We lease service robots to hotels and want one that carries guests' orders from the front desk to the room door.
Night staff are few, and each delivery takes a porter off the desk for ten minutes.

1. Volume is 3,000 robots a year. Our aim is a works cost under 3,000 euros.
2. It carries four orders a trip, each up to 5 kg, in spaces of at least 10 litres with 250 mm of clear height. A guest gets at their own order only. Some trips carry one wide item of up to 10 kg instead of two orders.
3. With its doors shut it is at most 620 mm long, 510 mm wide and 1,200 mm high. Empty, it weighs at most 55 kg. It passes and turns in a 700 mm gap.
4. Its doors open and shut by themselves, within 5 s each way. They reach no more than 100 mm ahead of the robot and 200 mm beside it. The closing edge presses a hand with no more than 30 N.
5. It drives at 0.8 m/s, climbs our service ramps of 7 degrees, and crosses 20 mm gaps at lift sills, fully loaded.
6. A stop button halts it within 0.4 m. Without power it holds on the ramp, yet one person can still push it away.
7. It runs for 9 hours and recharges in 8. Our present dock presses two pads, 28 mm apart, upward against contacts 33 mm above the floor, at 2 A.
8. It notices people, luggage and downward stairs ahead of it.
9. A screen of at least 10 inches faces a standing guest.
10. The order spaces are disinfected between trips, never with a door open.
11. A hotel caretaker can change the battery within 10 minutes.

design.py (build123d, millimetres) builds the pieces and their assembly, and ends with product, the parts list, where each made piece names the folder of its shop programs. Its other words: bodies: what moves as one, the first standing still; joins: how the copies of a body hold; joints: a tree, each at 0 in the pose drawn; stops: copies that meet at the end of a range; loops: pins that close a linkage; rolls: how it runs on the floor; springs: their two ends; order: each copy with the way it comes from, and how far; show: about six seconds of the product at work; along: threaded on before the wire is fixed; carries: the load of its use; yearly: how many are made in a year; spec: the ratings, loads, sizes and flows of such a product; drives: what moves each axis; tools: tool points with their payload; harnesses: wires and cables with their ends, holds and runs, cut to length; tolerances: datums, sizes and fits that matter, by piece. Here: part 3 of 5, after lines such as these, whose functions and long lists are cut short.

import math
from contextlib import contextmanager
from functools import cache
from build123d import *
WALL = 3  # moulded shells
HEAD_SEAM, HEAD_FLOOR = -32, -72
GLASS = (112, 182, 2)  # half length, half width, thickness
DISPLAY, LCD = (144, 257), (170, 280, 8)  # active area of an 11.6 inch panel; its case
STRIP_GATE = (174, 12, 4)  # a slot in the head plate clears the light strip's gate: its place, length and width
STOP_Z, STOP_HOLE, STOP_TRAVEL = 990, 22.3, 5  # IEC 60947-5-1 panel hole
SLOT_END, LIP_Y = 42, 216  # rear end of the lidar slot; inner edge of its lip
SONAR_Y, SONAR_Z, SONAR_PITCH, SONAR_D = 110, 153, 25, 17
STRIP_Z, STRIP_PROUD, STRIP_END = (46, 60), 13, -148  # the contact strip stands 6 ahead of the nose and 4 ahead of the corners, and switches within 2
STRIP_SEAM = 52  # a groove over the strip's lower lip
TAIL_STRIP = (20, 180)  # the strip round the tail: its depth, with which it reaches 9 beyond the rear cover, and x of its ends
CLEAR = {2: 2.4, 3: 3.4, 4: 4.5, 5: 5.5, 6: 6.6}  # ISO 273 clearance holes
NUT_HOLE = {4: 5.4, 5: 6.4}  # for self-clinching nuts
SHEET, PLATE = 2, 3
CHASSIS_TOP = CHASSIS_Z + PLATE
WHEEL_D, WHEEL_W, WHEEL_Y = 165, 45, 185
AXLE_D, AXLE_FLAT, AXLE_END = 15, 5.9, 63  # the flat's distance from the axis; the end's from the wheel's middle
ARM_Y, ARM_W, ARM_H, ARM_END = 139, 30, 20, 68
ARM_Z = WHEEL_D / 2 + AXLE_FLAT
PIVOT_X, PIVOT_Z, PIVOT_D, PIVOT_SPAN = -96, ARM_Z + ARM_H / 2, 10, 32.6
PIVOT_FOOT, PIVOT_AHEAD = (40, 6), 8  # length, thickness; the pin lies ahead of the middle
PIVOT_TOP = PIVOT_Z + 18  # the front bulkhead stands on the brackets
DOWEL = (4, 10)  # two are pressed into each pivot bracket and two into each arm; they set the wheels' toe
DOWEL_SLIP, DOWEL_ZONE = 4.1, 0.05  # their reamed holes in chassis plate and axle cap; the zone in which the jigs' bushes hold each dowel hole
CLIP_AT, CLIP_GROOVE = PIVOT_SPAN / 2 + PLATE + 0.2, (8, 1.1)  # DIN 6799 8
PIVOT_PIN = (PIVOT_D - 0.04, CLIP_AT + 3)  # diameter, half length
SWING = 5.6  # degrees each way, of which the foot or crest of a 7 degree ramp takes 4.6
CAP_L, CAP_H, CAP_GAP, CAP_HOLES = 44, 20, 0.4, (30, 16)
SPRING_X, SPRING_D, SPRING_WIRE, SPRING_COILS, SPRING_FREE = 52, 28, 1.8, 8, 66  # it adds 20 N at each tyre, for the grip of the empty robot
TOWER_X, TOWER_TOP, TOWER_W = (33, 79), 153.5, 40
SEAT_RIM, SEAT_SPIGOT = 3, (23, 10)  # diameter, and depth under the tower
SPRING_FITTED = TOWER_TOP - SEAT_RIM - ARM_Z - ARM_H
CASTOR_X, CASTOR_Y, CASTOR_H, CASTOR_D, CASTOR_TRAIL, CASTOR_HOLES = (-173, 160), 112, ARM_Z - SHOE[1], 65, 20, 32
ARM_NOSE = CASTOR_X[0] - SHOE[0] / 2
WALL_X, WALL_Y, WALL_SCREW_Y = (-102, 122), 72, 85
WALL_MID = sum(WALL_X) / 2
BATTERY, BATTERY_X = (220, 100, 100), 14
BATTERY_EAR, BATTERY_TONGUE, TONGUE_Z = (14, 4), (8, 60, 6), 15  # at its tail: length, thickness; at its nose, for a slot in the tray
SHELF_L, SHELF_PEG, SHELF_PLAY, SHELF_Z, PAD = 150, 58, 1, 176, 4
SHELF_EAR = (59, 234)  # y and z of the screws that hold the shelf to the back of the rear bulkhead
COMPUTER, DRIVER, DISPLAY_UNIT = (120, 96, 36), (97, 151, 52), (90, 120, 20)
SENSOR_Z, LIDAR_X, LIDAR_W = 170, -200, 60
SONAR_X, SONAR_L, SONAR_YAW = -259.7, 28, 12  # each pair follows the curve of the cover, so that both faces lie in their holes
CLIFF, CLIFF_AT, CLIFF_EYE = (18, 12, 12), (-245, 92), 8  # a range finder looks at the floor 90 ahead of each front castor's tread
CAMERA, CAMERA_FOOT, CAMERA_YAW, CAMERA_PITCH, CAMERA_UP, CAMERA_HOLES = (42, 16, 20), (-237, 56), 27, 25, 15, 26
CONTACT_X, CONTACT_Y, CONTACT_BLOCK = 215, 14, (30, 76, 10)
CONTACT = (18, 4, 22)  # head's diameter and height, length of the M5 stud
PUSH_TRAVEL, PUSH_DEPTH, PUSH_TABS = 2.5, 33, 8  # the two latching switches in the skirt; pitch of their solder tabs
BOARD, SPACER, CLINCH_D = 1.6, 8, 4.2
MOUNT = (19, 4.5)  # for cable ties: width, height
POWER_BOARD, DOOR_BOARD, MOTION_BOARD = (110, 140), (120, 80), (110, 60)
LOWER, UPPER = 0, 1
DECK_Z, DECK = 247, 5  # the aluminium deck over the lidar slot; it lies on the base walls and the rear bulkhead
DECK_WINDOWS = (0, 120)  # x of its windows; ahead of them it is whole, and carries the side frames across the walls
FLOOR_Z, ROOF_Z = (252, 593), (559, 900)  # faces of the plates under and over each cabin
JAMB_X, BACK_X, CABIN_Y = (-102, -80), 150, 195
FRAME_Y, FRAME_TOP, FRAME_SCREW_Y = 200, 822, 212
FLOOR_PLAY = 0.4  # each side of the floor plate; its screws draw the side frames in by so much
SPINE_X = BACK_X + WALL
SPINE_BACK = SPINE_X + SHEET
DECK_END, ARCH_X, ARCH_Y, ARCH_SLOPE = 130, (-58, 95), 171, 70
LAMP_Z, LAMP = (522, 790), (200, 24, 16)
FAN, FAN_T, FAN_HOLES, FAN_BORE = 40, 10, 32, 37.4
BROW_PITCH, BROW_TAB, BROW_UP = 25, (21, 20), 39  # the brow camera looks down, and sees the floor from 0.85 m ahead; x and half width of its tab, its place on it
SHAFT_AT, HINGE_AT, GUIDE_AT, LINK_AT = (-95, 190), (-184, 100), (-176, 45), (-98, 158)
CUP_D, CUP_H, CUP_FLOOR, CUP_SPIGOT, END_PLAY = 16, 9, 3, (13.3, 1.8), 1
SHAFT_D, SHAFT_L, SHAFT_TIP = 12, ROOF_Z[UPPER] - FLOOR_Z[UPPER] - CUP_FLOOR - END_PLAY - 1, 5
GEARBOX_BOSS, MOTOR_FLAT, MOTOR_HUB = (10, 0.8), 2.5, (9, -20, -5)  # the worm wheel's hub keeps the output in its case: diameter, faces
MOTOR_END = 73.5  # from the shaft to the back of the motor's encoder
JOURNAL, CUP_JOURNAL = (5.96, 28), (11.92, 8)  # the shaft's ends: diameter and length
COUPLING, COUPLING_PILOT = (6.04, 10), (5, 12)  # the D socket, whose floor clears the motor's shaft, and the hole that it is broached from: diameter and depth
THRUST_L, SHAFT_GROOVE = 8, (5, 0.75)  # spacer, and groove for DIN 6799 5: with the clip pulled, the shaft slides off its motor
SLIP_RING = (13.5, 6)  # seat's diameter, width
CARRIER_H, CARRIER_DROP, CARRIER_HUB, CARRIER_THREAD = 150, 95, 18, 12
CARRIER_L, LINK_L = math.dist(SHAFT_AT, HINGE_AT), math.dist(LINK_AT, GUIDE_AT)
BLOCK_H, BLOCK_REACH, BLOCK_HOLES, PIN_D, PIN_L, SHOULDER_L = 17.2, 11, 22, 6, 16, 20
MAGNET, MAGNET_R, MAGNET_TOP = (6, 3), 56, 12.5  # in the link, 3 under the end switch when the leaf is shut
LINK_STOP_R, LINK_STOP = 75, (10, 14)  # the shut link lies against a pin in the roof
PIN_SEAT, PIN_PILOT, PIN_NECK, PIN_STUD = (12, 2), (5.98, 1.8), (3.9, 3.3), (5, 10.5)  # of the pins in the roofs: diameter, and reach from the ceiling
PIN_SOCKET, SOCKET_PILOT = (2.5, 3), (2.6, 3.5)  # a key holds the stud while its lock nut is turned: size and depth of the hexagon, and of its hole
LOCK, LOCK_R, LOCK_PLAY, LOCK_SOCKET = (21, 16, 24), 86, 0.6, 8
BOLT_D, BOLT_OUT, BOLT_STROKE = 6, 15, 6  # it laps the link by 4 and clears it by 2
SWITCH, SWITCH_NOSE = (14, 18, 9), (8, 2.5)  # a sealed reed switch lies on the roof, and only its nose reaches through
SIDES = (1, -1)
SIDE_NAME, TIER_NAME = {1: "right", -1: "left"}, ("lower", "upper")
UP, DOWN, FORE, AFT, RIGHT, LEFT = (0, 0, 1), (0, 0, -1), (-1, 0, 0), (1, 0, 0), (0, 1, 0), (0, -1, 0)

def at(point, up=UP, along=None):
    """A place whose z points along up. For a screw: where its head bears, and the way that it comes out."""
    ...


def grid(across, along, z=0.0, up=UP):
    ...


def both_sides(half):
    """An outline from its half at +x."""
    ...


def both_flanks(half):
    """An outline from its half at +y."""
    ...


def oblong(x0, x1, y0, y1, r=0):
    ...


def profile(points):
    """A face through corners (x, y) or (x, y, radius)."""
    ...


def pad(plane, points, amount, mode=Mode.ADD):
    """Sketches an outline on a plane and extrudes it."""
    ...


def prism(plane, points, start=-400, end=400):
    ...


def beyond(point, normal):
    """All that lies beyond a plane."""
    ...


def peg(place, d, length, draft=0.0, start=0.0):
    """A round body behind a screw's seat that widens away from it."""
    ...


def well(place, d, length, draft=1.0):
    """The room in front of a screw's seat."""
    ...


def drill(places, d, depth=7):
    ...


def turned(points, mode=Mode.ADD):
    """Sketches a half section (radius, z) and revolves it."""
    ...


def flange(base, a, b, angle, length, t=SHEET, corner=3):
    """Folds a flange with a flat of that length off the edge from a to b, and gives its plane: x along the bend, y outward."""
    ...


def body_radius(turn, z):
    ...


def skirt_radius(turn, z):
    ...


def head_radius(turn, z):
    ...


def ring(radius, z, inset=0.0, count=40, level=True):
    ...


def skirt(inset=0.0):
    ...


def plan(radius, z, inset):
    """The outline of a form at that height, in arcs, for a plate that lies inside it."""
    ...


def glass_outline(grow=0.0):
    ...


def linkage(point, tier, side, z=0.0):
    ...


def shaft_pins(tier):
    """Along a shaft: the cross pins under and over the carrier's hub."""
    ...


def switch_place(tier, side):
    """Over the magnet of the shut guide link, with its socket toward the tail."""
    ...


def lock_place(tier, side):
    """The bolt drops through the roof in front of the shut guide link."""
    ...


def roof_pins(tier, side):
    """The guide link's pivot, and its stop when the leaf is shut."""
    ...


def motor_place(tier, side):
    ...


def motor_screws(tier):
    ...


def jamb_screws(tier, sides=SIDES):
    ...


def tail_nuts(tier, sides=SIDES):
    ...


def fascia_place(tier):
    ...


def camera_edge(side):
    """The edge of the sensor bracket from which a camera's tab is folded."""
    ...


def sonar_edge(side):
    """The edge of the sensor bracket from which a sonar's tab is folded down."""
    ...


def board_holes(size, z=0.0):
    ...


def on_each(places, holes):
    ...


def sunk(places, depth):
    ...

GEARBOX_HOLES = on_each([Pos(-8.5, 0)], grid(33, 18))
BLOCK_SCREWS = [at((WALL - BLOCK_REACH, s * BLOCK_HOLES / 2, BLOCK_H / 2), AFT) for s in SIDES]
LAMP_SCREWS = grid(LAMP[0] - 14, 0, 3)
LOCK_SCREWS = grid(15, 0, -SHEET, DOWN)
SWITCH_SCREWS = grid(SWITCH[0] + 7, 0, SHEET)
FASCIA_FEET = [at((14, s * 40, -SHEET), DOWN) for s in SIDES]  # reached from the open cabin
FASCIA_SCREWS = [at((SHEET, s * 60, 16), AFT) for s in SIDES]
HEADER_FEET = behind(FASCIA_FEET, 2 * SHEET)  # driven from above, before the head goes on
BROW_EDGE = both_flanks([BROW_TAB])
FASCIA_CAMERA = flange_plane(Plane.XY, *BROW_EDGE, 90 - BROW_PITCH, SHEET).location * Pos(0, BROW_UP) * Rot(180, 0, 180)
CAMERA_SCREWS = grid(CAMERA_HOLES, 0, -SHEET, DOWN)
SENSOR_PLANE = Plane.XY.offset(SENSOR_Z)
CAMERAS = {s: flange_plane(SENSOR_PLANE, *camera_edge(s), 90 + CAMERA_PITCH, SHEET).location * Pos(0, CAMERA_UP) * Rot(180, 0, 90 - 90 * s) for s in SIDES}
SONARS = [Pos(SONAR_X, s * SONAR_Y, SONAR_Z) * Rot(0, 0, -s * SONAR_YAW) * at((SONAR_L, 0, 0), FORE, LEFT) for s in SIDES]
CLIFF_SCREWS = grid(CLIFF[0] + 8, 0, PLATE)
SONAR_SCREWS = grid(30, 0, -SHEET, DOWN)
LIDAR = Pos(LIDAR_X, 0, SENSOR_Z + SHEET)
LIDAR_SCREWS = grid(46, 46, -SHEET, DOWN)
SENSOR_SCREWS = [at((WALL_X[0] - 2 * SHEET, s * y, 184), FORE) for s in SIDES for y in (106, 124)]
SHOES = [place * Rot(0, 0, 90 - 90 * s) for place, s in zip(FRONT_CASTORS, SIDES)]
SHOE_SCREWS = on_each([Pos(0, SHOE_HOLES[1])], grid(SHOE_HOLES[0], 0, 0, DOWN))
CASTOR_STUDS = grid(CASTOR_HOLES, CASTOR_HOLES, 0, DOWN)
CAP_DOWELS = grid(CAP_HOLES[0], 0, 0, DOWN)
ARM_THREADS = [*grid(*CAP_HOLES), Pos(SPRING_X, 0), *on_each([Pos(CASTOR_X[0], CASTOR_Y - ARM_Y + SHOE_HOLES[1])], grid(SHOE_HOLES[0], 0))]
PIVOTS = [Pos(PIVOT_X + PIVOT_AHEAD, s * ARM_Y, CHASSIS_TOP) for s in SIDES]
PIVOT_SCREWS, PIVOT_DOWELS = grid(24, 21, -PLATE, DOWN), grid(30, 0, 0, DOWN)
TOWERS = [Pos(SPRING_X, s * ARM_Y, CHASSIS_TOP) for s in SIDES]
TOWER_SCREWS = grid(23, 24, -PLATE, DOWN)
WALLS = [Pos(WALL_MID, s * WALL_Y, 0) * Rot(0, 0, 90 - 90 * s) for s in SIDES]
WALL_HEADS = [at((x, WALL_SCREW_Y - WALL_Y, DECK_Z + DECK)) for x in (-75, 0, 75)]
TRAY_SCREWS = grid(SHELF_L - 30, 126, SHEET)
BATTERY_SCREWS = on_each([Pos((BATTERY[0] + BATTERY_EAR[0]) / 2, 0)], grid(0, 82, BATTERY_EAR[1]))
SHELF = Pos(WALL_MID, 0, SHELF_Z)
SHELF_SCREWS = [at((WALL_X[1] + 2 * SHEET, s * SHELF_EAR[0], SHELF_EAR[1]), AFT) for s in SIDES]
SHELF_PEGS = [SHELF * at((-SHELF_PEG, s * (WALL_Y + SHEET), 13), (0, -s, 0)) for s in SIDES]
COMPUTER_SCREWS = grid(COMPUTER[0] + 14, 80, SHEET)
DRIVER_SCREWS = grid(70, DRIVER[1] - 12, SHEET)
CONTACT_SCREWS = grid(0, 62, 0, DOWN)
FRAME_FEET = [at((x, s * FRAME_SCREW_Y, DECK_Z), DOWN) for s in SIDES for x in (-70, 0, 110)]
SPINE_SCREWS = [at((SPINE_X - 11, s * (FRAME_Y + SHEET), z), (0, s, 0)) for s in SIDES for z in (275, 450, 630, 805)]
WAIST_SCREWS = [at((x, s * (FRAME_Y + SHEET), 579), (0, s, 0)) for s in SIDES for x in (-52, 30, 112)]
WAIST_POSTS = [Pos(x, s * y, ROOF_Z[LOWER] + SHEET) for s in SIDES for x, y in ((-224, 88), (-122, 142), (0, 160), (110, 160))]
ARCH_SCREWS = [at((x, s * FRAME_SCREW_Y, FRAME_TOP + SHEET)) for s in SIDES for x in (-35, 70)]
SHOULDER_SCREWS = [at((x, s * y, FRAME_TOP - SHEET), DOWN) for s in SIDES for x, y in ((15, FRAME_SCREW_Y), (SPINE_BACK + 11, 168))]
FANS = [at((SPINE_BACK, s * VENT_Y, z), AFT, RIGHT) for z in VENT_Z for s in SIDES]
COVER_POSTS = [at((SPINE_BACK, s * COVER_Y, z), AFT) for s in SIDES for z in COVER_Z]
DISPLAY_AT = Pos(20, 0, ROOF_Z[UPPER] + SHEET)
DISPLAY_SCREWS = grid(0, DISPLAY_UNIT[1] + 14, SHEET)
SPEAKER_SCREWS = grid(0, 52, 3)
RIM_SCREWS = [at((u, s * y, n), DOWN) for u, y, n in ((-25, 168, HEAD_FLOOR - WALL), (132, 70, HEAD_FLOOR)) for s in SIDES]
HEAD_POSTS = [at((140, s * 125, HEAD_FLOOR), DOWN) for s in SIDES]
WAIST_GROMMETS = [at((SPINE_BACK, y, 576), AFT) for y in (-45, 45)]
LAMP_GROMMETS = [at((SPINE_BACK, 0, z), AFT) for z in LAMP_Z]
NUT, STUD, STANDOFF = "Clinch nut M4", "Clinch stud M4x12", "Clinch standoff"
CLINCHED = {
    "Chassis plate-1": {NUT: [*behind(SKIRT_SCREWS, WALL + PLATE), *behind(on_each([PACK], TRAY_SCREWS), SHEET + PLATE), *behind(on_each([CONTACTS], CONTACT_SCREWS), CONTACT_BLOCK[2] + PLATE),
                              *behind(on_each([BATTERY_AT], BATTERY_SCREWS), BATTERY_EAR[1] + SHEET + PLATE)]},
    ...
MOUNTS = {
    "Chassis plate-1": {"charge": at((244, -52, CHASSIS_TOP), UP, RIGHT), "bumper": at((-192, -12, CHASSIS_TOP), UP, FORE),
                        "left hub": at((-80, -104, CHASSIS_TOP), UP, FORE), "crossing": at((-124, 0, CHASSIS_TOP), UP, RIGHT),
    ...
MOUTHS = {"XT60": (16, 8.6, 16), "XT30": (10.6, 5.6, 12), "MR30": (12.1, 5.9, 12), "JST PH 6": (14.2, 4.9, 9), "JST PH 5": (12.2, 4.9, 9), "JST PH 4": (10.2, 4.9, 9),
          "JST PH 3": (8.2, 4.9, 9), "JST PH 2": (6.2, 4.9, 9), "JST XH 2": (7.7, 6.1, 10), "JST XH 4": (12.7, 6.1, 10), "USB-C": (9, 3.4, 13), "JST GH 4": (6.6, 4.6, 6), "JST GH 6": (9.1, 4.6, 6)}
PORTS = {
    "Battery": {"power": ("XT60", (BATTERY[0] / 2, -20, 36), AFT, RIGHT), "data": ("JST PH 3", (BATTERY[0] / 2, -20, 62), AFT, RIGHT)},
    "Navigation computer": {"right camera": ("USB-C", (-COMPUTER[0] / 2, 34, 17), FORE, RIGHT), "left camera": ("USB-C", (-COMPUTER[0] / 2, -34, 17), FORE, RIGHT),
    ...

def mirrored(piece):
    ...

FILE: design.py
def make_battery_tray():
    x, y, ear = BATTERY[0] / 2 + 0.5 - SHEET, BATTERY[1] / 2 + 0.5 - SHEET, SHELF_L / 2 - 6
    (_, wide, high), z = BATTERY_TONGUE, SHEET + TONGUE_Z
    with BuildPart() as tray:  # open toward the tail
        pad(Plane.XY, both_flanks([(-x, y), (-ear, y, 2), (-ear, WALL_Y - 2, 3), (ear, WALL_Y - 2, 3), (ear, y, 2), (BATTERY[0] / 2 + BATTERY_EAR[0], y, 3)]), SHEET)
        pad(Plane.XY, oblong(-88, 88, -30, 30, 20), SHEET, Mode.SUBTRACT)
        flange(Plane.XY, (-x, y - 6), (-x, 6 - y), 90, 23)
        pad(Plane.YZ.offset(-x), oblong(-wide / 2 - 0.5, wide / 2 + 0.5, z - high / 2 - 0.5, z + high / 2 + 0.3), -2 * SHEET, Mode.SUBTRACT)
        for s in SIDES:
            for a, b in ((x - 6, ear + 5), (-ear - 5, 6 - x)):
                flange(Plane.XY, (s * a, s * y), (s * b, s * y), 90, 9)
        drill([*TRAY_SCREWS, *BATTERY_SCREWS], CLEAR[4])
    return tray.part


def make_computer_shelf():
    x, y, back = SHELF_L / 2, WALL_Y - SHELF_PLAY - 2 * SHEET, WALL_X[1] - WALL_MID
    inner = 2 * SHELF_EAR[0] - y
    with BuildPart() as shelf:
        pad(Plane.XY, both_flanks([(-x, y), (back, y), (back, inner), (x, inner, 8)]), SHEET)
        for s in SIDES:
            flange(Plane.XY, *[(back - 8, s * y), (-x, s * y)][::s], 90, 18)
            flange(Plane.XY, *[(back, s * inner), (back, s * y)][::s], 90, SHELF_EAR[1] - SHELF_Z + 4)
        slot = both_flanks([(-x - 1, 3.3), (3 - x, 2.3), (3 - SHELF_PEG, 2.3, 2)])  # it slides onto the walls' pegs
        pad(Plane((0, WALL_Y, SHELF_PEGS[0].position.Z - SHELF_Z), x_dir=AFT, z_dir=LEFT), slot, 2 * WALL_Y, Mode.SUBTRACT)
        drill(COMPUTER_SCREWS, NUT_HOLE[4])
        drill(on_each([SHELF.inverse()], SHELF_SCREWS), CLEAR[4])
    return shelf.part


def make_sensor_bracket():
    back, y0, y1 = WALL_X[0] - 3 * SHEET, SONAR_Y - 22, SONAR_Y + 22
    (outer, inner), (far, near) = camera_edge(1), sonar_edge(1)
    with BuildPart() as bracket:
        pad(SENSOR_PLANE, both_flanks([(inner[0] + 6, inner[1] - 4), inner, outer, (near[0] + 12, near[1] - 7), near, far, (far[0] + 30, y1), (back, y1), (back, y0 + 8), (-155, y0 - 8, 10)]), SHEET)
        for s in SIDES:
            flange(SENSOR_PLANE, *camera_edge(s), 90 + CAMERA_PITCH, CAMERA_UP + 6)
            flange(SENSOR_PLANE, *sonar_edge(s), -90, SENSOR_Z - SONAR_Z + 5)
            flange(SENSOR_PLANE, *[(back, s * (y0 + 8)), (back, s * y1)][::s], 90, 17)
        drill([*on_each(CAMERAS.values(), CAMERA_SCREWS), *on_each(SONARS, SONAR_SCREWS), *on_each([LIDAR], LIDAR_SCREWS)], CLEAR[3], 3)
        drill(SENSOR_SCREWS, CLEAR[4])
    return bracket.part


@cache
def make_right_side_frame():
    web = Plane.XZ.offset(-FRAME_Y - SHEET)
    low, high, waist = FLOOR_Z[LOWER] + 2 * SHEET, FRAME_TOP - 2 * SHEET, ROOF_Z[LOWER]  # the middle deck lies on the step at the waist
    lower, upper = (x + 2 * WALL + 2 * SHEET for x in JAMB_X)
    with BuildPart() as frame:
        pad(web, [(lower, low), (BACK_X, low, 3), (BACK_X, high, 3), (upper, high), (upper, waist, 3), (lower, waist)], SHEET)
        for x0, z0, z1 in ((lower + 35, 285, 405), (lower + 35, 430, 545), (upper + 30, 612, 785)):
            pad(web, oblong(x0, BACK_X - 38, z0, z1, 25), SHEET, Mode.SUBTRACT)
        for a, b in (((lower + 6, low), (125, low)), ((100, high), (upper + 6, high)), ((upper, high - 6), (upper, FLOOR_Z[UPPER] + 10)), ((lower, waist), (lower, low + 6))):
            flange(web, a, b, -90, 14)
        drill([*FRAME_FEET, *ARCH_SCREWS, *jamb_screws(LOWER), *jamb_screws(UPPER)], NUT_HOLE[4], 9)
        drill([*SPINE_SCREWS, *WAIST_SCREWS], CLEAR[4])
        drill(SHOULDER_SCREWS, 5.8)
    return frame.part


def make_left_side_frame():
    return mirrored(make_right_side_frame())


def make_spine():
    face, y = Plane.YZ.offset(SPINE_X), FRAME_Y - 2 * SHEET
    low, high = FLOOR_Z[LOWER] + 6, FRAME_TOP - 2 * SHEET
    with BuildPart() as spine:
        pad(face, oblong(-y, y, low, high), SHEET)
        for y0, y1, z0, z1 in ((-60, 160, 280, 380), (80, 165, 395, 470), (-165, -100, 340, 470), (95, 165, 570, 720), (-165, -100, 570, 720)):
            pad(face, oblong(y0, y1, z0, z1, 20), SHEET, Mode.SUBTRACT)
        for s in SIDES:
            flange(face, *[(s * y, low), (s * y, high)][::s], -90, 16)
            flange(face, *[(s * 184, high), (s * 150, high)][::s], 90, 16)
        drill(CLINCHED["Spine-1"][NUT], NUT_HOLE[4])
        drill([*COVER_POSTS, *tail_nuts(LOWER), *tail_nuts(UPPER)], 4)
        drill(CLINCHED["Spine-1"][STANDOFF], CLINCH_D)
        drill(FANS, FAN_BORE)
        drill(WAIST_GROMMETS, 20)
        drill(LAMP_GROMMETS, 12)
        drill(SHOULDER_SCREWS, 5.8)
    return spine.part


def deck_plate(z, inset, waist_x, half, end):
    """A plate that fills the front of the body and narrows between the side frames."""
    with BuildSketch(Plane.XY.offset(z)) as sketch:
        add(plan(body_radius, z + SHEET, inset))
        add(profile(both_flanks([(-400, 400), (waist_x, 400), (waist_x, half, 2), (end, half)])), mode=Mode.INTERSECT)
    extrude(sketch.sketch, SHEET, dir=UP)


def roof_holes(tier):
    for side in SIDES:
        drill(roof_pins(tier, side), PIN_D)  # H7
        drill([lock_place(tier, side)], BOLT_D + 0.3)
        drill(on_each([lock_place(tier, side)], LOCK_SCREWS), CLEAR[3])
        drill([switch_place(tier, side)], SWITCH_NOSE[0] + 0.5)
        drill(on_each([switch_place(tier, side)], SWITCH_SCREWS), 2)
    drill(on_each([fascia_place(tier)], FASCIA_FEET), NUT_HOLE[4] if tier else CLEAR[4])


def motor_holes(tier):
    """Each motor's shaft leaves by a slot to the plate's edge."""
    for side in SIDES:
        place = motor_place(tier, side)
        drill([place], CUP_SPIGOT[0] + 0.3)
        pad(Plane(place * Rot(0, 0, 0 if tier else -90 * side)), oblong(0, 60, -3.5, 3.5), SHEET, Mode.SUBTRACT)
    drill(motor_screws(tier), CLEAR[3])


def make_lower_deck():
    with BuildPart() as deck:
        with BuildSketch(Plane.XY.offset(DECK_Z)):
            add(plan(body_radius, DECK_Z, 5.5))
            add(profile(both_flanks([(-400, LIP_Y + 2), (SPINE_BACK, LIP_Y + 2)])), mode=Mode.INTERSECT)
        extrude(amount=DECK, dir=UP)
        for s in SIDES:  # behind the slot's back wall
            pad(Plane.XY.offset(DECK_Z), oblong(*DECK_WINDOWS, s * 42 - 26, s * 42 + 26, 20), DECK, Mode.SUBTRACT)
        drill([*FRAME_FEET, *on_each(WALLS, WALL_HEADS)], CLEAR[4])
        drill([Pos(linkage(SHAFT_AT, LOWER, s, DECK_Z)) for s in SIDES], 8)  # H7, for the bushes
    return deck.part


def make_middle_deck():
    with BuildPart() as deck:
        deck_plate(ROOF_Z[LOWER], 6, JAMB_X[UPPER], FRAME_Y - 2 * SHEET, DECK_END)
        pad(Plane.XY.offset(ROOF_Z[LOWER]), oblong(-60, 90, 70, 140, 20), SHEET, Mode.SUBTRACT)
        pad(Plane.XY.offset(ROOF_Z[LOWER]), oblong(-60, 90, -140, -70, 20), SHEET, Mode.SUBTRACT)
        roof_holes(LOWER)
        motor_holes(LOWER)
        drill(WAIST_POSTS, CLEAR[4])
    return deck.part


def make_floor_plate():
    plane, y = Plane.XY.offset(FLOOR_Z[UPPER] - SHEET), FRAME_Y - FLOOR_PLAY - 2 * SHEET
    with BuildPart() as plate:
        deck_plate(FLOOR_Z[UPPER] - SHEET, 5.5, JAMB_X[UPPER] + 2, y, DECK_END)
        for s in SIDES:
            flange(plane, *[(DECK_END, s * y), (-66, s * y)][::s], -90, 17)
            pad(plane, oblong(-30, 90, s * 60 - 35, s * 60 + 35, 20), SHEET, Mode.SUBTRACT)
        motor_holes(UPPER)
        drill(WAIST_POSTS, CLEAR[4], 35)
        drill(WAIST_SCREWS, NUT_HOLE[4])
    return plate.part

def make_top_deck():
    plane, slope = Plane.XY.offset(ROOF_Z[UPPER]), math.radians(ARCH_SLOPE)
    leg, half = (ROOF_Z[UPPER] - FRAME_TOP - 3 * SHEET * (1 - math.cos(slope))) / math.sin(slope), (ARCH_X[1] - ARCH_X[0]) / 2
    with BuildPart() as deck:
        deck_plate(ROOF_Z[UPPER], 9.5, JAMB_X[UPPER] + 4, ARCH_Y, ARCH_X[1])
        for s in SIDES:
            side = flange(plane, *[(ARCH_X[1], s * ARCH_Y), (ARCH_X[0], s * ARCH_Y)][::s], -ARCH_SLOPE, leg, corner=0)
            pad(side, oblong(-50, 50, 18, leg - 18, 12), SHEET, Mode.SUBTRACT)
            for a, b in ((half, 20), (-20, -half)):
                flange(side, (a, leg), (b, leg), ARCH_SLOPE, 14.5)
        roof_holes(UPPER)
        drill([Pos(linkage(SHAFT_AT, UPPER, s, ROOF_Z[UPPER])) for s in SIDES], 8)  # H7, for the bushes
        drill(ARCH_SCREWS, 4.8)
        drill(on_each([DISPLAY_AT], DISPLAY_SCREWS), NUT_HOLE[4])
    return deck.part


def make_fascia_bracket():
    with BuildPart() as bracket:
        pad(Plane.XY, both_flanks([(2 * SHEET, 68), (22, 68, 3)]), SHEET)
        flange(Plane.XY, (2 * SHEET, 68), (2 * SHEET, -68), 90, 23)
        drill(FASCIA_FEET, NUT_HOLE[4])
        drill(FASCIA_SCREWS, 4.2)
    return bracket.part


def make_camera_bracket():
    x, y = BROW_TAB
    with BuildPart() as bracket:  # it carries the header too
        pad(Plane.XY, both_flanks([(x, y), (x + 3, y), (x + 3, y + 4), (2 * SHEET, y + 4), (2 * SHEET, 68), (22, 68, 3), (38, y + 4, 5)]), SHEET)
        for s in SIDES:
            flange(Plane.XY, *[(2 * SHEET, s * 68), (2 * SHEET, s * (y + 4))][::s], 90, 19)
        flange(Plane.XY, *BROW_EDGE, 90 - BROW_PITCH, BROW_UP + 6)
        drill(HEADER_FEET, CLEAR[4])
        drill(FASCIA_SCREWS, 4.2)
        drill(on_each([FASCIA_CAMERA], CAMERA_SCREWS), CLEAR[3])
    return bracket.part


def make_head_plate():
    with BuildPart() as plate:
        with BuildSketch(Plane.XY.offset(HEAD_FLOOR)):
            add(plan(head_radius, HEAD_FLOOR + PLATE, 4))
            add(profile(oblong(-72, 300, -300, 300)), mode=Mode.INTERSECT)
            add(profile(oblong(-40, 112, -115, 115, 30)), mode=Mode.SUBTRACT)
            with Locations((STRIP_GATE[0], 0)):
                SlotOverall(*STRIP_GATE[1:], rotation=90, mode=Mode.SUBTRACT)
        extrude(amount=PLATE, dir=UP)
        drill(RIM_SCREWS, 4.2)
        drill(HEAD_POSTS, CLEAR[4])
    return plate.part


# ---------------------------------------------------------------- sawn and turned pieces
def make_swing_arm():
    """Its origin lies on the axle's flat. The cap's four screws, at 8 kN each, bend the solid bar with 83 MPa."""
    with BuildPart() as arm:
        pad(Plane.XY, oblong(ARM_NOSE, ARM_END, -ARM_W / 2, ARM_W / 2), ARM_H)
        drill([at((PIVOT_X, 0, PIVOT_Z - ARM_Z), RIGHT)], PIVOT_D + 2, ARM_W)  # H7, for the bushes
        chamfer(arm.edges(Select.LAST).filter_by(GeomType.CIRCLE), 0.5)
        drill(ARM_THREADS, 6, ARM_H)
        drill(CAP_DOWELS, DOWEL[0], ARM_H)  # H7
    return arm.part


def pivot_section():
    y, top = PIVOT_SPAN / 2, PIVOT_TOP - CHASSIS_TOP - PLATE
    with BuildSketch(Plane.YZ) as section:
        add(profile(oblong(-y - PLATE, y + PLATE, 0, top + PLATE, 2)))
        add(profile(oblong(-y, y, PIVOT_FOOT[1], top, 2)), mode=Mode.SUBTRACT)
    return section.sketch


def make_pivot_bracket():
    with BuildPart() as bracket:
        extrude(pivot_section(), PIVOT_FOOT[0] / 2, both=True)
        drill(PIVOT_SCREWS, 5, 12)
        drill(PIVOT_DOWELS, DOWEL[0])  # H7
        drill([at((-PIVOT_AHEAD, 0, PIVOT_Z - CHASSIS_TOP), RIGHT)], PIVOT_D, PIVOT_SPAN)  # H7
    return bracket.part


def cap_section():
    with BuildSketch(Plane.XZ) as section:
        add(profile(oblong(-CAP_L / 2, CAP_L / 2, -CAP_H, -CAP_GAP, 1)))
        with Locations((0, -AXLE_FLAT)):
            Circle(AXLE_D / 2, mode=Mode.SUBTRACT)
            Rectangle(AXLE_D, AXLE_D, align=(Align.CENTER, Align.MIN), mode=Mode.SUBTRACT)
    return section.sketch


def make_axle_cap():
    with BuildPart() as cap:
        extrude(cap_section(), ARM_W / 2, both=True)
        drill(grid(*CAP_HOLES), CLEAR[6], CAP_H)
        drill(CAP_DOWELS, DOWEL_SLIP, CAP_H)  # H7
    return cap.part


def make_pivot_pin():
    r, end, root, outer = PIVOT_PIN[0] / 2, PIVOT_PIN[1], CLIP_GROOVE[0] / 2, CLIP_AT + CLIP_GROOVE[1]
    half = [(r, CLIP_AT), (root, CLIP_AT), (root, outer), (r, outer), (r, end - 0.5), (r - 0.5, end), (0, end)]
    with BuildPart() as pin:
        turned(both_flanks(half))
    return pin.part


def pin_stud():
    """The end of a pin that goes through a roof: a pilot for the reamed hole, a relief and a thread M5."""
    (pilot_d, land), (neck_d, relief), (d, tip) = PIN_PILOT, PIN_NECK, PIN_STUD
    return [(0, -tip), (d / 2 - 0.6, -tip), (d / 2, 0.6 - tip), (d / 2, -relief), (neck_d / 2, -relief), (neck_d / 2, -land), (pilot_d / 2 - 0.3, -land), (pilot_d / 2, 0.3 - land), (pilot_d / 2, 0)]


def pin_socket():
    (key, depth), tip = PIN_SOCKET, PIN_STUD[1]
    r, floor = SOCKET_PILOT[0] / 2, SOCKET_PILOT[1] - tip
    turned([(0, -tip), (r, -tip), (r, floor), (0, floor + 0.6 * r)], Mode.SUBTRACT)
    hexagon(key, -tip, depth, Mode.SUBTRACT)


def make_link_pin():
    (seat, thick), r, root, groove, end = PIN_SEAT, JOURNAL[0] / 2, SHAFT_GROOVE[0] / 2, PIN_L + SHAFT_GROOVE[1], PIN_L + 3
    with BuildPart() as pin:
        turned([*pin_stud(), (seat / 2, 0), (seat / 2, thick), (r, thick), (r, PIN_L), (root, PIN_L), (root, groove), (r, groove), (r, end - 0.5), (r - 0.5, end), (0, end)])
        pin_socket()
    return pin.part


def make_stop_pin():
    r, end = LINK_STOP[0] / 2, LINK_STOP[1]
    with BuildPart() as pin:
        turned([*pin_stud(), (r, 0), (r, end - 0.5), (r - 0.5, end), (0, end)])
        pin_socket()
    return pin.part


def make_spring_seat():
    spigot, depth = SEAT_SPIGOT
    with BuildPart() as seat:  # it guides the spring and meets the bump stop
        turned([(2.5, 0), (SPRING_D / 2, 0), (SPRING_D / 2, -SEAT_RIM), (spigot / 2, -SEAT_RIM), (spigot / 2, 1 - depth), (spigot / 2 - 1, -depth), (2.5, -depth)])
    return seat.part


def make_contact_block():
    with BuildPart() as block:
        Box(*CONTACT_BLOCK, align=(Align.CENTER, Align.CENTER, Align.MIN))
        drill(CONTACT_SCREWS, CLEAR[4], 12)
        drill(grid(0, 2 * CONTACT_Y), 5.2, 12)
    return block.part


def make_charging_contact():
    across, high, length = CONTACT
    with BuildPart() as contact:
        turned([(0, -high), (across / 2 - 2, -high), (across / 2, 2 - high), (across / 2, 0), (2.5, 0), (2.5, length - 0.6), (1.9, length), (0, length)])
    return contact.part


def coupling_section():
    r = COUPLING[0] / 2
    with BuildSketch() as section:
        Circle(r)
        add(profile(oblong(MOTOR_FLAT + 0.02, 2 * r, -r, r)), mode=Mode.SUBTRACT)
    return section.sketch


def door_shaft(tier):
    r, journal, end, bore, depth = SHAFT_D / 2, JOURNAL[0] / 2, SHAFT_L + SHAFT_TIP, COUPLING_PILOT[0] / 2, COUPLING_PILOT[1]
    shoulder, root, groove = end - JOURNAL[1], SHAFT_GROOVE[0] / 2, (SHAFT_L - THRUST_L - SHAFT_GROOVE[1], SHAFT_L - THRUST_L)
    foot, land, mouth = CUP_JOURNAL[0] / 2, CUP_JOURNAL[1], COUPLING[0] / 2 + 0.3
    with BuildPart() as shaft:
        turned([(0, depth + 0.6 * bore), (bore, depth), (bore, mouth - bore), (mouth, 0), (foot - 0.5, 0), (foot, 0.5), (foot, land), (r, land + 0.5),
                (r, shoulder - 0.5), (r - 0.5, shoulder), (journal, shoulder),
                (journal, groove[0]), (root, groove[0]), (root, groove[1]), (journal, groove[1]), (journal, end - 0.5), (journal - 0.5, end), (0, end)])
        extrude(coupling_section(), COUPLING[1], dir=UP, mode=Mode.SUBTRACT)
        drill([at((0, 0, z), AFT) for z in shaft_pins(tier)], 4)
    return shaft.part


def make_lower_door_shaft():
    return door_shaft(LOWER)


def make_upper_door_shaft():
    return door_shaft(UPPER)


def carrier_section():
    with BuildSketch() as section:
        Circle(CARRIER_HUB / 2)
        with Locations((CARRIER_L, 0)):
            Circle(5.5)
        Rectangle(CARRIER_L, 3, align=(Align.MIN, Align.CENTER))
        fillet(section.vertices().filter_by(lambda v: abs(abs(v.Y) - 1.5) < 0.01), 4)
        Circle(SHAFT_D / 2 + 0.1, mode=Mode.SUBTRACT)
        with Locations((CARRIER_L, 0)):  # screw port at the core size of M5
            Circle(2.1, mode=Mode.SUBTRACT)
    return section.sketch


def make_door_carrier():
    with BuildPart() as carrier:
        extrude(carrier_section(), CARRIER_H, dir=UP)
        drill([Pos(CARRIER_L, 0, z) for z in (0, CARRIER_H)], 5, CARRIER_THREAD)
        drill([Pos(0, 0, z) for z in (0, CARRIER_H)], SLIP_RING[0], SLIP_RING[1] + 1)  # H9, for the slip rings
    return carrier.part


def block_section():
    with BuildSketch() as section:
        add(profile(both_flanks([(-BLOCK_REACH, 14.5, 0.5), (WALL - BLOCK_REACH, 14.5, 0.5), (WALL - BLOCK_REACH, 6.5, 1), (0, 6.5)])))
        Circle(6.5)
    return section.sketch


def make_hinge_block():
    with BuildPart() as block:
        extrude(block_section(), BLOCK_H, dir=UP)
        drill([Pos(0, 0)], PIN_D + 2, BLOCK_H)  # H7, for the bush
        drill(BLOCK_SCREWS, 3.2, 4)
    return block.part


def make_floor_pad():
    with BuildPart() as strip:
        Box(310, 20, PAD, align=(Align.CENTER, Align.CENTER, Align.MIN))
    return strip.part


def make_wheel_spring():
    with BuildPart() as spring:
        turned(oblong(SPRING_D / 2 - SPRING_WIRE, SPRING_D / 2, 0, SPRING_FITTED))
    return spring.part


def bare_board(size):
    with BuildPart() as board:
        with BuildSketch():
            RectangleRounded(*size, 3)
        extrude(amount=BOARD)
        drill(board_holes(size), 3.2)
    return board.part


def make_power_board():
    return bare_board(POWER_BOARD)


def make_door_board():
    return bare_board(DOOR_BOARD)


def make_motion_board():
    return bare_board(MOTION_BOARD)


# ---------------------------------------------------------------- standard parts
def hexagon(across, z, height, mode=Mode.ADD):
    with BuildSketch(Plane.XY.offset(z)) as sketch:
        RegularPolygon(across / 2, 6, major_radius=False)
    extrude(sketch.sketch, height, dir=UP, mode=mode)


def make_button_screw(d, length):
    with BuildPart() as screw:  # ISO 7380
        turned([(0, -length), (0.39 * d, -length), (d / 2, 0.12 * d - length), (d / 2, 0), (0.95 * d, 0), (0.95 * d, 0.08 * d), (0.7 * d, 0.55 * d, 0.6 * d), (0, 0.55 * d)])
        hexagon(d / 2 + 0.5, 0.2 * d, d, Mode.SUBTRACT)
    return screw.part


def make_cap_screw(d, length):
    head, key = {2: (3.8, 1.5), 6: (10, 5)}[d]
    with BuildPart() as screw:  # ISO 4762
        turned([(0, -length), (d / 2, -length), (d / 2, 0), (head / 2, 0), (head / 2, d), (0, d)])
        hexagon(key, d / 2, d, Mode.SUBTRACT)
    return screw.part


def make_tapping_screw(d, length):
    with BuildPart() as screw:
        turned([(0, -length), (0.1 * d, -length), (d / 2, 0.8 * d - length), (d / 2, 0), (0.94 * d, 0), (0.94 * d, 0.83 * d, 0.4 * d), (0, 0.83 * d)])
        with Locations((0, 0, 0.83 * d)), PolarLocations(0, 2, angular_range=180):
            Box(d, d / 5, d, mode=Mode.SUBTRACT)
    return screw.part


def make_shoulder_screw(length):
    with BuildPart() as screw:  # ISO 7379
        turned([(0, -9.5), (2.5, -9.5), (2.5, -2.4), (1.9, -2.4), (1.9, 0), (2.98, 0), (2.98, length), (5, length), (5, length + 4.5), (0, length + 4.5)])
        hexagon(3, length + 2.1, 3, Mode.SUBTRACT)
    return screw.part


def make_nut(d, across, height, collar=0.0):
    with BuildPart() as nut:
        hexagon(across, 0, height)
        if collar:
            turned(oblong(0, across / 2 - 0.3, height, height + collar))
        Hole(d / 2)
    return nut.part


def make_flange_nut():
    with BuildPart() as nut:  # DIN 6926 M5
        turned([(0, 0), (5.9, 0), (5.9, 1), (3.7, 1.8), (3.7, 7.1), (0, 7.1)])
        hexagon(8, 0, 5.3)
        Hole(2.5)
    return nut.part


def make_magnet():
    with BuildPart() as magnet:
        turned(oblong(0, MAGNET[0] / 2, 0, MAGNET[1]))
    return magnet.part


def make_standoff(length):
    with BuildPart() as standoff:
        hexagon(7, 0, length)
        drill([Pos(0, 0, z) for z in (0, length)], 4, 10)
    return standoff.part


def make_clinch_standoff():
    with BuildPart() as standoff:  # self-clinching, flush with the sheet's far face
        turned(oblong(1.5, CLINCH_D / 2, 0, SHEET + SPACER))
    return standoff.part


def make_clinch_stud(d, length):
    with BuildPart() as stud:
        turned([(0, 0), (d / 2, 0), (d / 2, length - 0.12 * d), (0.39 * d, length), (0, length)])
    return stud.part


def make_clinch_nut(d, across):
    with BuildPart() as nut:
        turned([(d / 2, -0.9), (NUT_HOLE[d] / 2, -0.9), (NUT_HOLE[d] / 2, 0), (across / 2, 0), (across / 2, 2), (d / 2, 2)])
    return nut.part


def make_sleeve(bore, across, start, end):
    with BuildPart() as sleeve:
        turned(oblong(bore / 2, across / 2, start, end))
    return sleeve.part


def make_slip_ring():
    with BuildPart() as band:
        turned(oblong(SHAFT_D / 2 - 0.03, SLIP_RING[0] / 2 + 0.03, -SLIP_RING[1], 0))
        pad(Plane.XY, oblong(0, SLIP_RING[0], -0.5, 0.5), -SLIP_RING[1], Mode.SUBTRACT)
    return band.part


def make_bush(bore, length, rim):
    r = bore / 2
    with BuildPart() as bush:
        turned([(r + 0.02, 1), (rim / 2, 1), (rim / 2, 0), (r + 1, 0), (r + 1, 1.5 - length), (r + 0.7, 1 - length), (r + 0.02, 1 - length)])
    return bush.part


def make_e_clip(groove, across, thick):
    with BuildPart() as clip:  # DIN 6799
        turned(oblong(groove / 2, across / 2, 0, thick))
        pad(Plane.XY, both_flanks([(0, 0.41 * groove), (0.38 * groove, 0.41 * groove), (across / 2 + 1, 0.62 * groove)]), thick, Mode.SUBTRACT)
    return clip.part


def make_spring_pin():
    with BuildPart() as pin:  # ISO 8752 4 x 18
        turned(both_flanks([(1.2, 9), (1.7, 9), (2, 8.3)]))
    return pin.part


def make_dowel():
    r, length = DOWEL[0] / 2, DOWEL[1]
    with BuildPart() as pin:  # ISO 2338
        turned([(0, 0), (r - 0.4, 0), (r, 0.4), (r, length - 0.4), (r - 0.4, length), (0, length)])
    return pin.part


def make_grommet(hole, bore):
    r, lip = hole / 2, 2
    with BuildPart() as grommet:
        turned([(bore / 2, lip, 0.6), (r + lip, lip, 0.8), (r + lip, 0), (r, 0), (r, -SHEET), (r + 1.2, -SHEET), (r + 1.2, -SHEET - 0.6), (r - 0.5, -SHEET - lip), (bore / 2, -SHEET - lip, 0.6)])
    return grommet.part


def make_tie_mount():
    with BuildPart() as mount:
        case((MOUNT[0], MOUNT[0], 1.5), 2)
        pad(Plane.XZ.offset(-2.5), both_sides([(4.5, 1), (4, MOUNT[1])]), 5)
        pad(Plane.XZ.offset(-2.5), oblong(-2.6, 2.6, 1.5, MOUNT[1] - 1.2), 5, Mode.SUBTRACT)
    return mount.part


def make_buffer(foot, tip, height):
    with BuildPart() as buffer:
        turned([(0, -6), (3, -6), (3, 0), (foot / 2, 0), (tip / 2, height, 1), (0, height)])
    return buffer.part


# ---------------------------------------------------------------- bought units
def case(size, r=3, ears=(0, 0), holes=(), d=4, thick=SHEET):
    """A unit's box, on a foot plate with fixing holes."""
    pad(Plane.XY, oblong(-size[0] / 2, size[0] / 2, -size[1] / 2, size[1] / 2, r), size[2])
    if holes:
        x, y = size[0] / 2 + ears[0], size[1] / 2 + ears[1]
        pad(Plane.XY, oblong(-x, x, -y, y, r), thick)
        drill(holes, CLEAR[d], thick + 1)


def sockets(unit):
    for plug, point, out, row in PORTS[unit].values():
        with Locations(at(point, out, row)):
            Box(*MOUTHS[plug], mode=Mode.SUBTRACT)


def fins(size, count):
    with Locations((0, 0, size[2])), GridLocations(0, 8, 1, count):
        Box(size[0] + 2, 5, 12, mode=Mode.SUBTRACT)


def make_hub_stator():
    r = AXLE_D / 2
    with BuildPart() as stator:  # with the brake
        turned([(0, -AXLE_END), (r - 0.5, -AXLE_END), (r, 0.5 - AXLE_END), (r, -14), (56, -14), (56, 14), (r, 14), (r, 19), (0, 19)])
        pad(Plane.XY.offset(-AXLE_END), oblong(AXLE_FLAT, 10, -10, 10), ARM_W + 3, Mode.SUBTRACT)
    return stator.part


def make_hub_rotor():
    r, w = AXLE_D / 2 + 0.05, WHEEL_W / 2
    with BuildPart() as rotor:
        turned([(0, w), (24, w), (48, w - 3), (64, w - 3), (64, 3 - w), (48, 3 - w), (24, -w), (r, -w), (r, -14.2), (56.5, -14.2), (56.5, 14.2), (r, 14.2), (r, 19.5), (0, 19.5)])
    return rotor.part


def make_tyre():
    r, w = WHEEL_D / 2, WHEEL_W / 2
    with BuildPart() as tyre:
        turned(both_flanks([(64, w - 3), (61, w - 3), (61, w), (r, w, 7), (r, 8), (r - 2, 8), (r - 2, 5.5), (r, 5.5)]))
        for s in SIDES:
            with Locations((0, 0, s * 17)), PolarLocations(r, 24, 7.5):
                Box(4, 2.5, 14, mode=Mode.SUBTRACT)
    return tyre.part


def make_castor_plate():
    with BuildPart() as mount:
        case((42, 42, SHEET))
        turned([(0, 0), (14, 0), (14, -8), (3, -8), (3, -15), (0, -15)])
        drill(grid(CASTOR_HOLES, CASTOR_HOLES), 5)
    return mount.part


def make_castor_fork():
    axle = CASTOR_D / 2 - CASTOR_H
    with BuildPart() as fork:
        turned(oblong(0, 13, -18.5, -10.1))
        pad(Plane.XZ.offset(-3.3), [(-11, -18), (11, -18), (CASTOR_TRAIL + 18, axle - 12, 8), (CASTOR_TRAIL - 14, axle - 12, 8)], 6.6)
        drill([Pos(0, 0)], 6.1, 17.2)
        drill([at((CASTOR_TRAIL, 0, axle), RIGHT)], 8.1)
    return fork.part


def make_castor_wheels():
    with BuildPart() as wheels:
        turned(both_flanks([(0, 22), (22, 22), (23, 23), (CASTOR_D / 2, 23, 7), (CASTOR_D / 2, 3.5, 7), (4, 3.5)]))
    return wheels.part


def make_battery():
    x, y, (reach, wide, high) = BATTERY[0] / 2, BATTERY[1] / 2 - 2, BATTERY_TONGUE
    with BuildPart() as battery:
        case(BATTERY, 5)
        chamfer(battery.faces().sort_by(Axis.Z)[0].edges(), 2)
        pad(Plane.XY, oblong(x - 8, x + BATTERY_EAR[0], -y, y, 3), BATTERY_EAR[1])
        drill(BATTERY_SCREWS, CLEAR[4])
        add(Pos(-x, 0, TONGUE_Z) * prism(Plane.XZ, both_flanks([(-reach, high / 2 - 1.5), (-reach / 2, high / 2), (0, high / 2)]), -wide / 2, wide / 2))
        with BuildSketch(Plane.XY.offset(BATTERY[2] - 18)):  # handle
            add(profile(oblong(x - 12, x + 26, -35, 35, 10)))
            add(profile(oblong(x - 6, x + 20, -29, 29, 4)), mode=Mode.SUBTRACT)
        extrude(amount=10)
        sockets("Battery")
        add([peg(p, 3.5, 17) for p in on_each([at(*PORTS["Battery"]["power"][1:])], grid(7.2, 0))])
    return battery.part


def make_computer():
    with BuildPart() as computer:
        case(COMPUTER, 3, (13, 0), COMPUTER_SCREWS)
        fins(COMPUTER, 11)
        sockets("Navigation computer")
    return computer.part


def make_motor_driver():
    size = (DRIVER[0], DRIVER[1] - 24, DRIVER[2])
    with BuildPart() as driver:
        case(size, 3, (0, 12), DRIVER_SCREWS)
        sockets("Motor driver")
    return driver.part


def make_display_computer():
    with BuildPart() as computer:
        case(DISPLAY_UNIT, 3, (0, 13), DISPLAY_SCREWS)
        sockets("Display computer")
    return computer.part


def make_lidar_base():
    with BuildPart() as base:
        case((LIDAR_W, LIDAR_W, 48))
        drill(LIDAR_SCREWS, 3, 9)
        sockets("Lidar base")
    return base.part


def make_lidar_head():
    with BuildPart() as window:
        turned([(0, 48), (26, 48), (24, 72, 2), (0, 72)])
    return window.part


def make_stereo_camera():
    with BuildPart() as camera:
        case(CAMERA, 6)
        drill(CAMERA_SCREWS, 3, 8)
        drill([Pos(x, 0, CAMERA[2]) for x in (-11, 0, 11)], 5, 0.8)  # two lenses and the projector
    return camera.part


def make_sonar():
    with BuildPart() as sonar:
        case((46, 20, 14))
        for place in grid(SONAR_PITCH, 0, SONAR_L):
            add(peg(place, SONAR_D - 2, 15))
            add(peg(place, SONAR_D - 5, 1), mode=Mode.SUBTRACT)
        drill(SONAR_SCREWS, 3, 8)
    return sonar.part


def make_cliff_sensor():
    with BuildPart() as sensor:  # its eye reaches through the chassis plate
        case(CLIFF, 2, (8, 0), CLIFF_SCREWS, 3, PLATE)
        turned(oblong(0, CLIFF_EYE / 2 - 0.3, -PLATE, 0))
        sockets("Cliff sensor")
    return sensor.part


def contact_strip(proud, rest):
    low, high = STRIP_Z
    rows = ((low, 4), (low + 3, 0), (STRIP_SEAM - 1, 0), (STRIP_SEAM, 1.2), (STRIP_SEAM + 1, 0), (high - 3, 0), (high, 4))
    with BuildPart() as strip:
        add(Solid.make_loft([ring(skirt_radius, z, inset - proud) for z, inset in rows], ruled=True))
        add([skirt(-0.1), rest], mode=Mode.SUBTRACT)
    return strip.part


def make_contact_strip():
    return contact_strip(STRIP_PROUD, beyond((STRIP_END, 0, 0), AFT))


def make_tail_strip():
    return contact_strip(TAIL_STRIP[0], beyond((TAIL_STRIP[1], 0, 0), FORE))


def make_cover_glass():
    with BuildPart() as glass:
        with BuildSketch():
            add(glass_outline())
            Rectangle(*DISPLAY, mode=Mode.SUBTRACT)
        extrude(amount=GLASS[2], dir=DOWN)
    return glass.part


def make_display_panel():
    with BuildPart() as panel:
        Box(*DISPLAY, GLASS[2], align=(Align.CENTER, Align.CENTER, Align.MAX))
        pad(Plane.XY.offset(-GLASS[2]), oblong(-LCD[0] / 2, LCD[0] / 2, -LCD[1] / 2, LCD[1] / 2, 2), -LCD[2])
    return panel.part


def make_gearbox():
    with BuildPart() as gearbox:  # with its motor and encoder
        pad(Plane.XY, oblong(-31.5, 14.5, -16, 16, 3), -25)
        turned(oblong(0, GEARBOX_BOSS[0] / 2, 0, GEARBOX_BOSS[1]))
        add(well(at((-31.5, 0, -12.5), FORE), 24.4, MOTOR_END - 31.5, 0))
        sockets("Door motor")
        drill([Pos(0, 0)], 6.1, 25)
        turned(oblong(0, MOTOR_HUB[0] / 2 + 0.05, MOTOR_HUB[1] - 0.05, MOTOR_HUB[2] + 0.05), Mode.SUBTRACT)
        drill(GEARBOX_HOLES, 3, 5)
    return gearbox.part


def make_gearbox_shaft():
    with BuildPart() as shaft:
        turned([(0, -25), (3, -25), (3, 13.6), (2.6, 14), (0, 14)])
        turned(oblong(0, MOTOR_HUB[0] / 2, *MOTOR_HUB[1:]))
        pad(Plane.XY.offset(3), oblong(MOTOR_FLAT, 4, -3, 3), 11, Mode.SUBTRACT)
    return shaft.part


def make_door_lock():
    with BuildPart() as lock:
        case(LOCK, 1)
        pad(Plane.XY.offset(13), oblong(-9.5, 3.5, 0, LOCK[1] / 2 + LOCK_SOCKET), 8)
        sockets("Door lock")
        drill([Pos(0, 0)], BOLT_D + 0.1, LOCK[2] / 2 + BOLT_STROKE)
        drill(LOCK_SCREWS, 3, SHEET + 5)
    return lock.part


def make_lock_bolt():
    with BuildPart() as bolt:
        turned([(0, -BOLT_OUT), (BOLT_D / 2 - 0.5, -BOLT_OUT), (BOLT_D / 2, 0.5 - BOLT_OUT), (BOLT_D / 2, LOCK[2] / 2), (0, LOCK[2] / 2)])
    return bolt.part


def make_end_switch():
    r, length = SWITCH_NOSE[0] / 2, SWITCH_NOSE[1]
    with BuildPart() as switch:
        case(SWITCH, 2, (7, 0), SWITCH_SCREWS, 2)
        turned([(0, 0), (r, 0), (r, -length, 1), (0, -length)])
        sockets("End switch")
    return switch.part


def make_fan_frame():
    with BuildPart() as frame:  # it blows toward +z
        case((FAN, FAN, FAN_T))
        Hole(FAN_BORE / 2)
        turned([(0, 2), (1.5, 2), (1.5, 8), (10.5, 8), (10.5, 10), (0, 10)])
        with Locations((0, 0, 9)), PolarLocations(14.5, 3):
            Box(10, 2, 2)
        drill(grid(FAN_HOLES, FAN_HOLES), 4.4, FAN_T + 1)
    return frame.part


def make_fan_rotor():
    with BuildPart() as rotor:
        turned([(0, 0.6), (10.5, 0.6), (10.5, 7.8), (1.55, 7.8), (1.55, 1.9), (0, 1.9)])
        with Locations((0, 0, 4.2)), PolarLocations(13.5, 7):
            Box(8, 9, 0.8, rotation=(35, 0, 0))
    return rotor.part


def make_uv_lamp():
    size = (LAMP[0] - 28, *LAMP[1:])
    with BuildPart() as lamp:
        case(size, 3, (14, 0), LAMP_SCREWS, thick=3)
        with Locations((0, 0, LAMP[2])), GridLocations(20, 0, 8, 1):  # guard
            Box(16, 14, 4, mode=Mode.SUBTRACT)
    return lamp.part


def make_speaker():
    with BuildPart() as speaker:
        case((30, 42, 16), 3, (0, 10), SPEAKER_SCREWS, 3, 3)
        drill([Pos(0, 0)], 24, 1.5)
    return speaker.part


def make_light_bar():
    with BuildPart() as bar:
        case((10, 110, 4), 1)
    return bar.part


def make_led():
    with BuildPart() as led:
        turned([(0, 0), (2.9, 0), (2.9, 1), (2.5, 1), (2.5, 8.6, 2.4), (0, 8.6)])
        Box(3, 0.5, 4, align=(Align.CENTER, Align.CENTER, Align.MAX))
    return led.part


def make_stop_body():
    with BuildPart() as stop:
        turned([(0, -18), (11, -18), (11, 0), (14.75, 0), (14.75, 11), (7.1, 11), (7.1, 0), (0, 0)])
    return stop.part


def make_stop_head():
    with BuildPart() as mushroom:
        turned([(0, STOP_TRAVEL), (7, STOP_TRAVEL), (7, 17), (20, 17), (20, 28, 5), (0, 30)])
    return mushroom.part


def make_stop_contacts():
    with BuildPart() as block:
        pad(Plane.XY.offset(-18), oblong(-15, 15, -18, 18, 2), -28)
    return block.part


def make_push_switch():
    with BuildPart() as switch:
        turned([(0, -26), (7, -26), (7, -15), (8, -15), (8, 0), (9, 0), (9, 1.2), (8.2, 2), (6.1, 2), (6.1, -0.5 - PUSH_TRAVEL), (0, -0.5 - PUSH_TRAVEL)])
        with Locations(*grid(PUSH_TABS, 0, -PUSH_DEPTH)):
            Box(0.5, 2.8, 8, align=(Align.CENTER, Align.CENTER, Align.MIN))
    return switch.part


def make_push_button():
    with BuildPart() as button:
        turned([(0, -0.5), (6, -0.5), (6, 2.3, 0.3), (0, 2.3)])
    return button.part


def make_charge_socket():
    with BuildPart() as socket:
        turned([(0, -18), (6, -18), (6, 0), (7.5, 0), (7.5, 2), (2.9, 2), (2.9, -8), (1.2, -8), (1.2, 0), (0, 0)])
    return socket.part


# ---------------------------------------------------------------- the build, step by step
PLACES, BODIES, JOINS, JOINTS, LOOPS, DRIVES, STOPS, SPRINGS, ROLLERS = {}, {"chassis": []}, [], [], [], [], [], [], []
BENCHES = [[]]  # the steps of the robot, and of the groups that are being built beside it
MOUNTED = {}
HOME = Location()


def new(piece, place, body="chassis"):
    PLACES.setdefault(piece, []).append(place)
    BODIES.setdefault(body, []).append(f"{piece}-{len(PLACES[piece])}")
    return BODIES[body][-1]


def axis_of(place, way=UP):
    return [round(c, 5) for c in (place * Pos(way)).position - place.position]


def step(copies, way, travel, **words):
    BENCHES[-1].append({"put": copies, **({"path": way} if travel is None else {"from": list(way), "travel": travel}), **words})
    return copies


def put(piece, places=(HOME,), way=None, travel=40, body="chassis", join=None):
    """Puts copies in from that way, or each along its own axis."""
    copies, batches = [new(piece, place, body) for place in places], {}
    for copy, place in zip(copies, places):
        batches.setdefault(tuple(way or axis_of(place)), []).append(copy)
        JOINS.extend([[copy, *join]] if join else [])
    for direction, batch in batches.items():
        step(batch, direction, travel)
    for part, seats in CLINCHED.get(copies[0], {}).items():
        put(part, seats, *((None, 3) if "nut" in part else (axis_of(seats[0], DOWN), 20)), body, (copies[0], "press"))
    for name, place in MOUNTS.get(copies[0], {}).items():
        [MOUNTED[name]] = put("Tie mount", [place], travel=15, join=(copies[0], "glue"))
    return copies


def screw(size, places, body="chassis"):
    """Every machine screw and shoulder screw that has no lock nut comes with a nylon locking patch."""
    return put(f"Screw {size}" if size[0] == "M" else f"Tapping screw {size}", places, travel=float(size.split("x")[1]) + 3, body=body)


@contextmanager
def group(name, way, travel):
    BENCHES.append([])
    yield
    steps = BENCHES.pop()
    BENCHES[-1].append({"group": name, "steps": steps})
    step([f"@{name}"], way, travel)


def hinge(name, on, moves, point, axis, **words):
    JOINTS.append({"name": name, "type": "hinge", "on": on, "moves": moves, "at": list(point), "axis": list(axis), **words})


def build_castor(name, holder, seat, on, way):
    place = Pos(seat.position)
    axle = place * at((CASTOR_TRAIL, 0, CASTOR_D / 2 - CASTOR_H), RIGHT)
    with group(name, way, 60):
        put(holder, [seat], body=on)
        *_, wheels = step([new("Castor plate", seat * Pos(0, 0, -SHEET), on), new("Castor fork", place, name), new("Castor wheels", axle, f"{name} wheels")], DOWN, 40)
        for stud in sunk(CASTOR_STUDS, -SHEET):
            step([new("Lock nut M4", seat * stud, on)], [[0, 0, -8], axis_of(seat, (0, 3 * stud.position.Y, 0))], None)
    hinge(f"{name} swivel", on, name, place.position, UP)
    hinge(f"{name} wheel", name, f"{name} wheels", axle.position, LEFT)
    ROLLERS.append([f"{name} wheel", wheels])

def build_drive(side):
    name, k = SIDE_NAME[side], SIDES.index(side)
    arm, wheel = f"{name} arm", f"{name} wheel"
    flat, hub, pivot = Pos(0, side * ARM_Y, ARM_Z), at((0, side * WHEEL_Y, WHEEL_D / 2), (0, side, 0), UP), at((PIVOT_X, side * ARM_Y, PIVOT_Z), (0, -side, 0), DOWN)
    hinge(f"{name} suspension", "chassis", arm, pivot.position, LEFT, range=[-SWING, SWING])
    with group(f"{name} drive", UP, 150):
        [bar] = put("Swing arm", [flat if side > 0 else flat * Pos(0, 0, ARM_H) * Rot(180, 0, 0)], body=arm)  # turned over, it serves the left side
        put("Arm bush", [pivot * Rot(90 - 90 * s, 0, 0) * Pos(0, 0, ARM_W / 2) for s in SIDES], body=arm, join=(bar, "press"))
        put("Dowel", sunk(on_each([flat], CAP_DOWELS), DOWEL[1] / 2), travel=10, body=arm, join=(bar, "press"))
        stator, rotor, tyre = step([new("Hub stator", hub, arm), new("Hub rotor", hub, wheel), new("Tyre", hub, wheel)], DOWN, 120)
        put("Axle cap", [flat], DOWN, 90, arm)
        screw("M6x30", on_each([flat], grid(*CAP_HOLES, -CAP_H, DOWN)), arm)
        [bump] = put("Rubber stop", [flat * Pos(SPRING_X, 0, ARM_H)], body=arm)
        with group(f"{name} pivot", FORE, 150):
            [bracket] = put("Pivot bracket", [PIVOTS[k]])
            put("Dowel", sunk(on_each([PIVOTS[k]], PIVOT_DOWELS), PIVOT_FOOT[1]), travel=10, join=(bracket, "press"))
        put("Pivot pin", [pivot], travel=50)
        put("E-clip 8", [pivot * Pos(0, 0, s * (CLIP_AT + CLIP_GROOVE[1] / 2) - 0.5) for s in SIDES], UP, 30)
        build_castor(f"front {name} castor", "Castor shoe", SHOES[k], arm, DOWN)
        screw("M6x16", on_each([SHOES[k]], SHOE_SCREWS), arm)
    screw("M5x10", on_each([PIVOTS[k]], PIVOT_SCREWS))
    foot, top = flat * Pos(SPRING_X, 0, ARM_H), Pos(SPRING_X, side * ARM_Y, TOWER_TOP)
    [spring] = put("Wheel spring", [foot])
    [seat] = put("Spring seat", [top])
    with group(f"{name} tower", AFT, 45):
        put("Spring tower", [TOWERS[k]])
        [droop] = put("Rubber stop", [TOWERS[k] * Pos(0, 0, PLATE)], travel=10)
    screw("M5x10", on_each([TOWERS[k]], TOWER_SCREWS))
    screw("M5x12", [top * Pos(0, 0, PLATE)])
    hinge(f"{name} wheel", arm, wheel, hub.position, LEFT)
    STOPS.extend([{"joint": f"{name} suspension", "at": SWING, "between": [bump, seat]}, {"joint": f"{name} suspension", "at": -SWING, "between": [bar, droop]}])
    SPRINGS.append({"copy": spring, "from": [arm, list(foot.position)], "to": ["chassis", list(top.position - Vector(0, 0, SEAT_RIM))]})
    DRIVES.append({"joint": f"{name} wheel", "by": [stator, rotor], "rated": 5, "peak": 15, "speed": round(math.degrees(800 / (WHEEL_D / 2))), "brake": True})
    ROLLERS.append([f"{name} wheel", tyre])


def build_board(piece, place, size):
    put(piece, [place])
    screw("M3x6", on_each([place], board_holes(size, BOARD)))
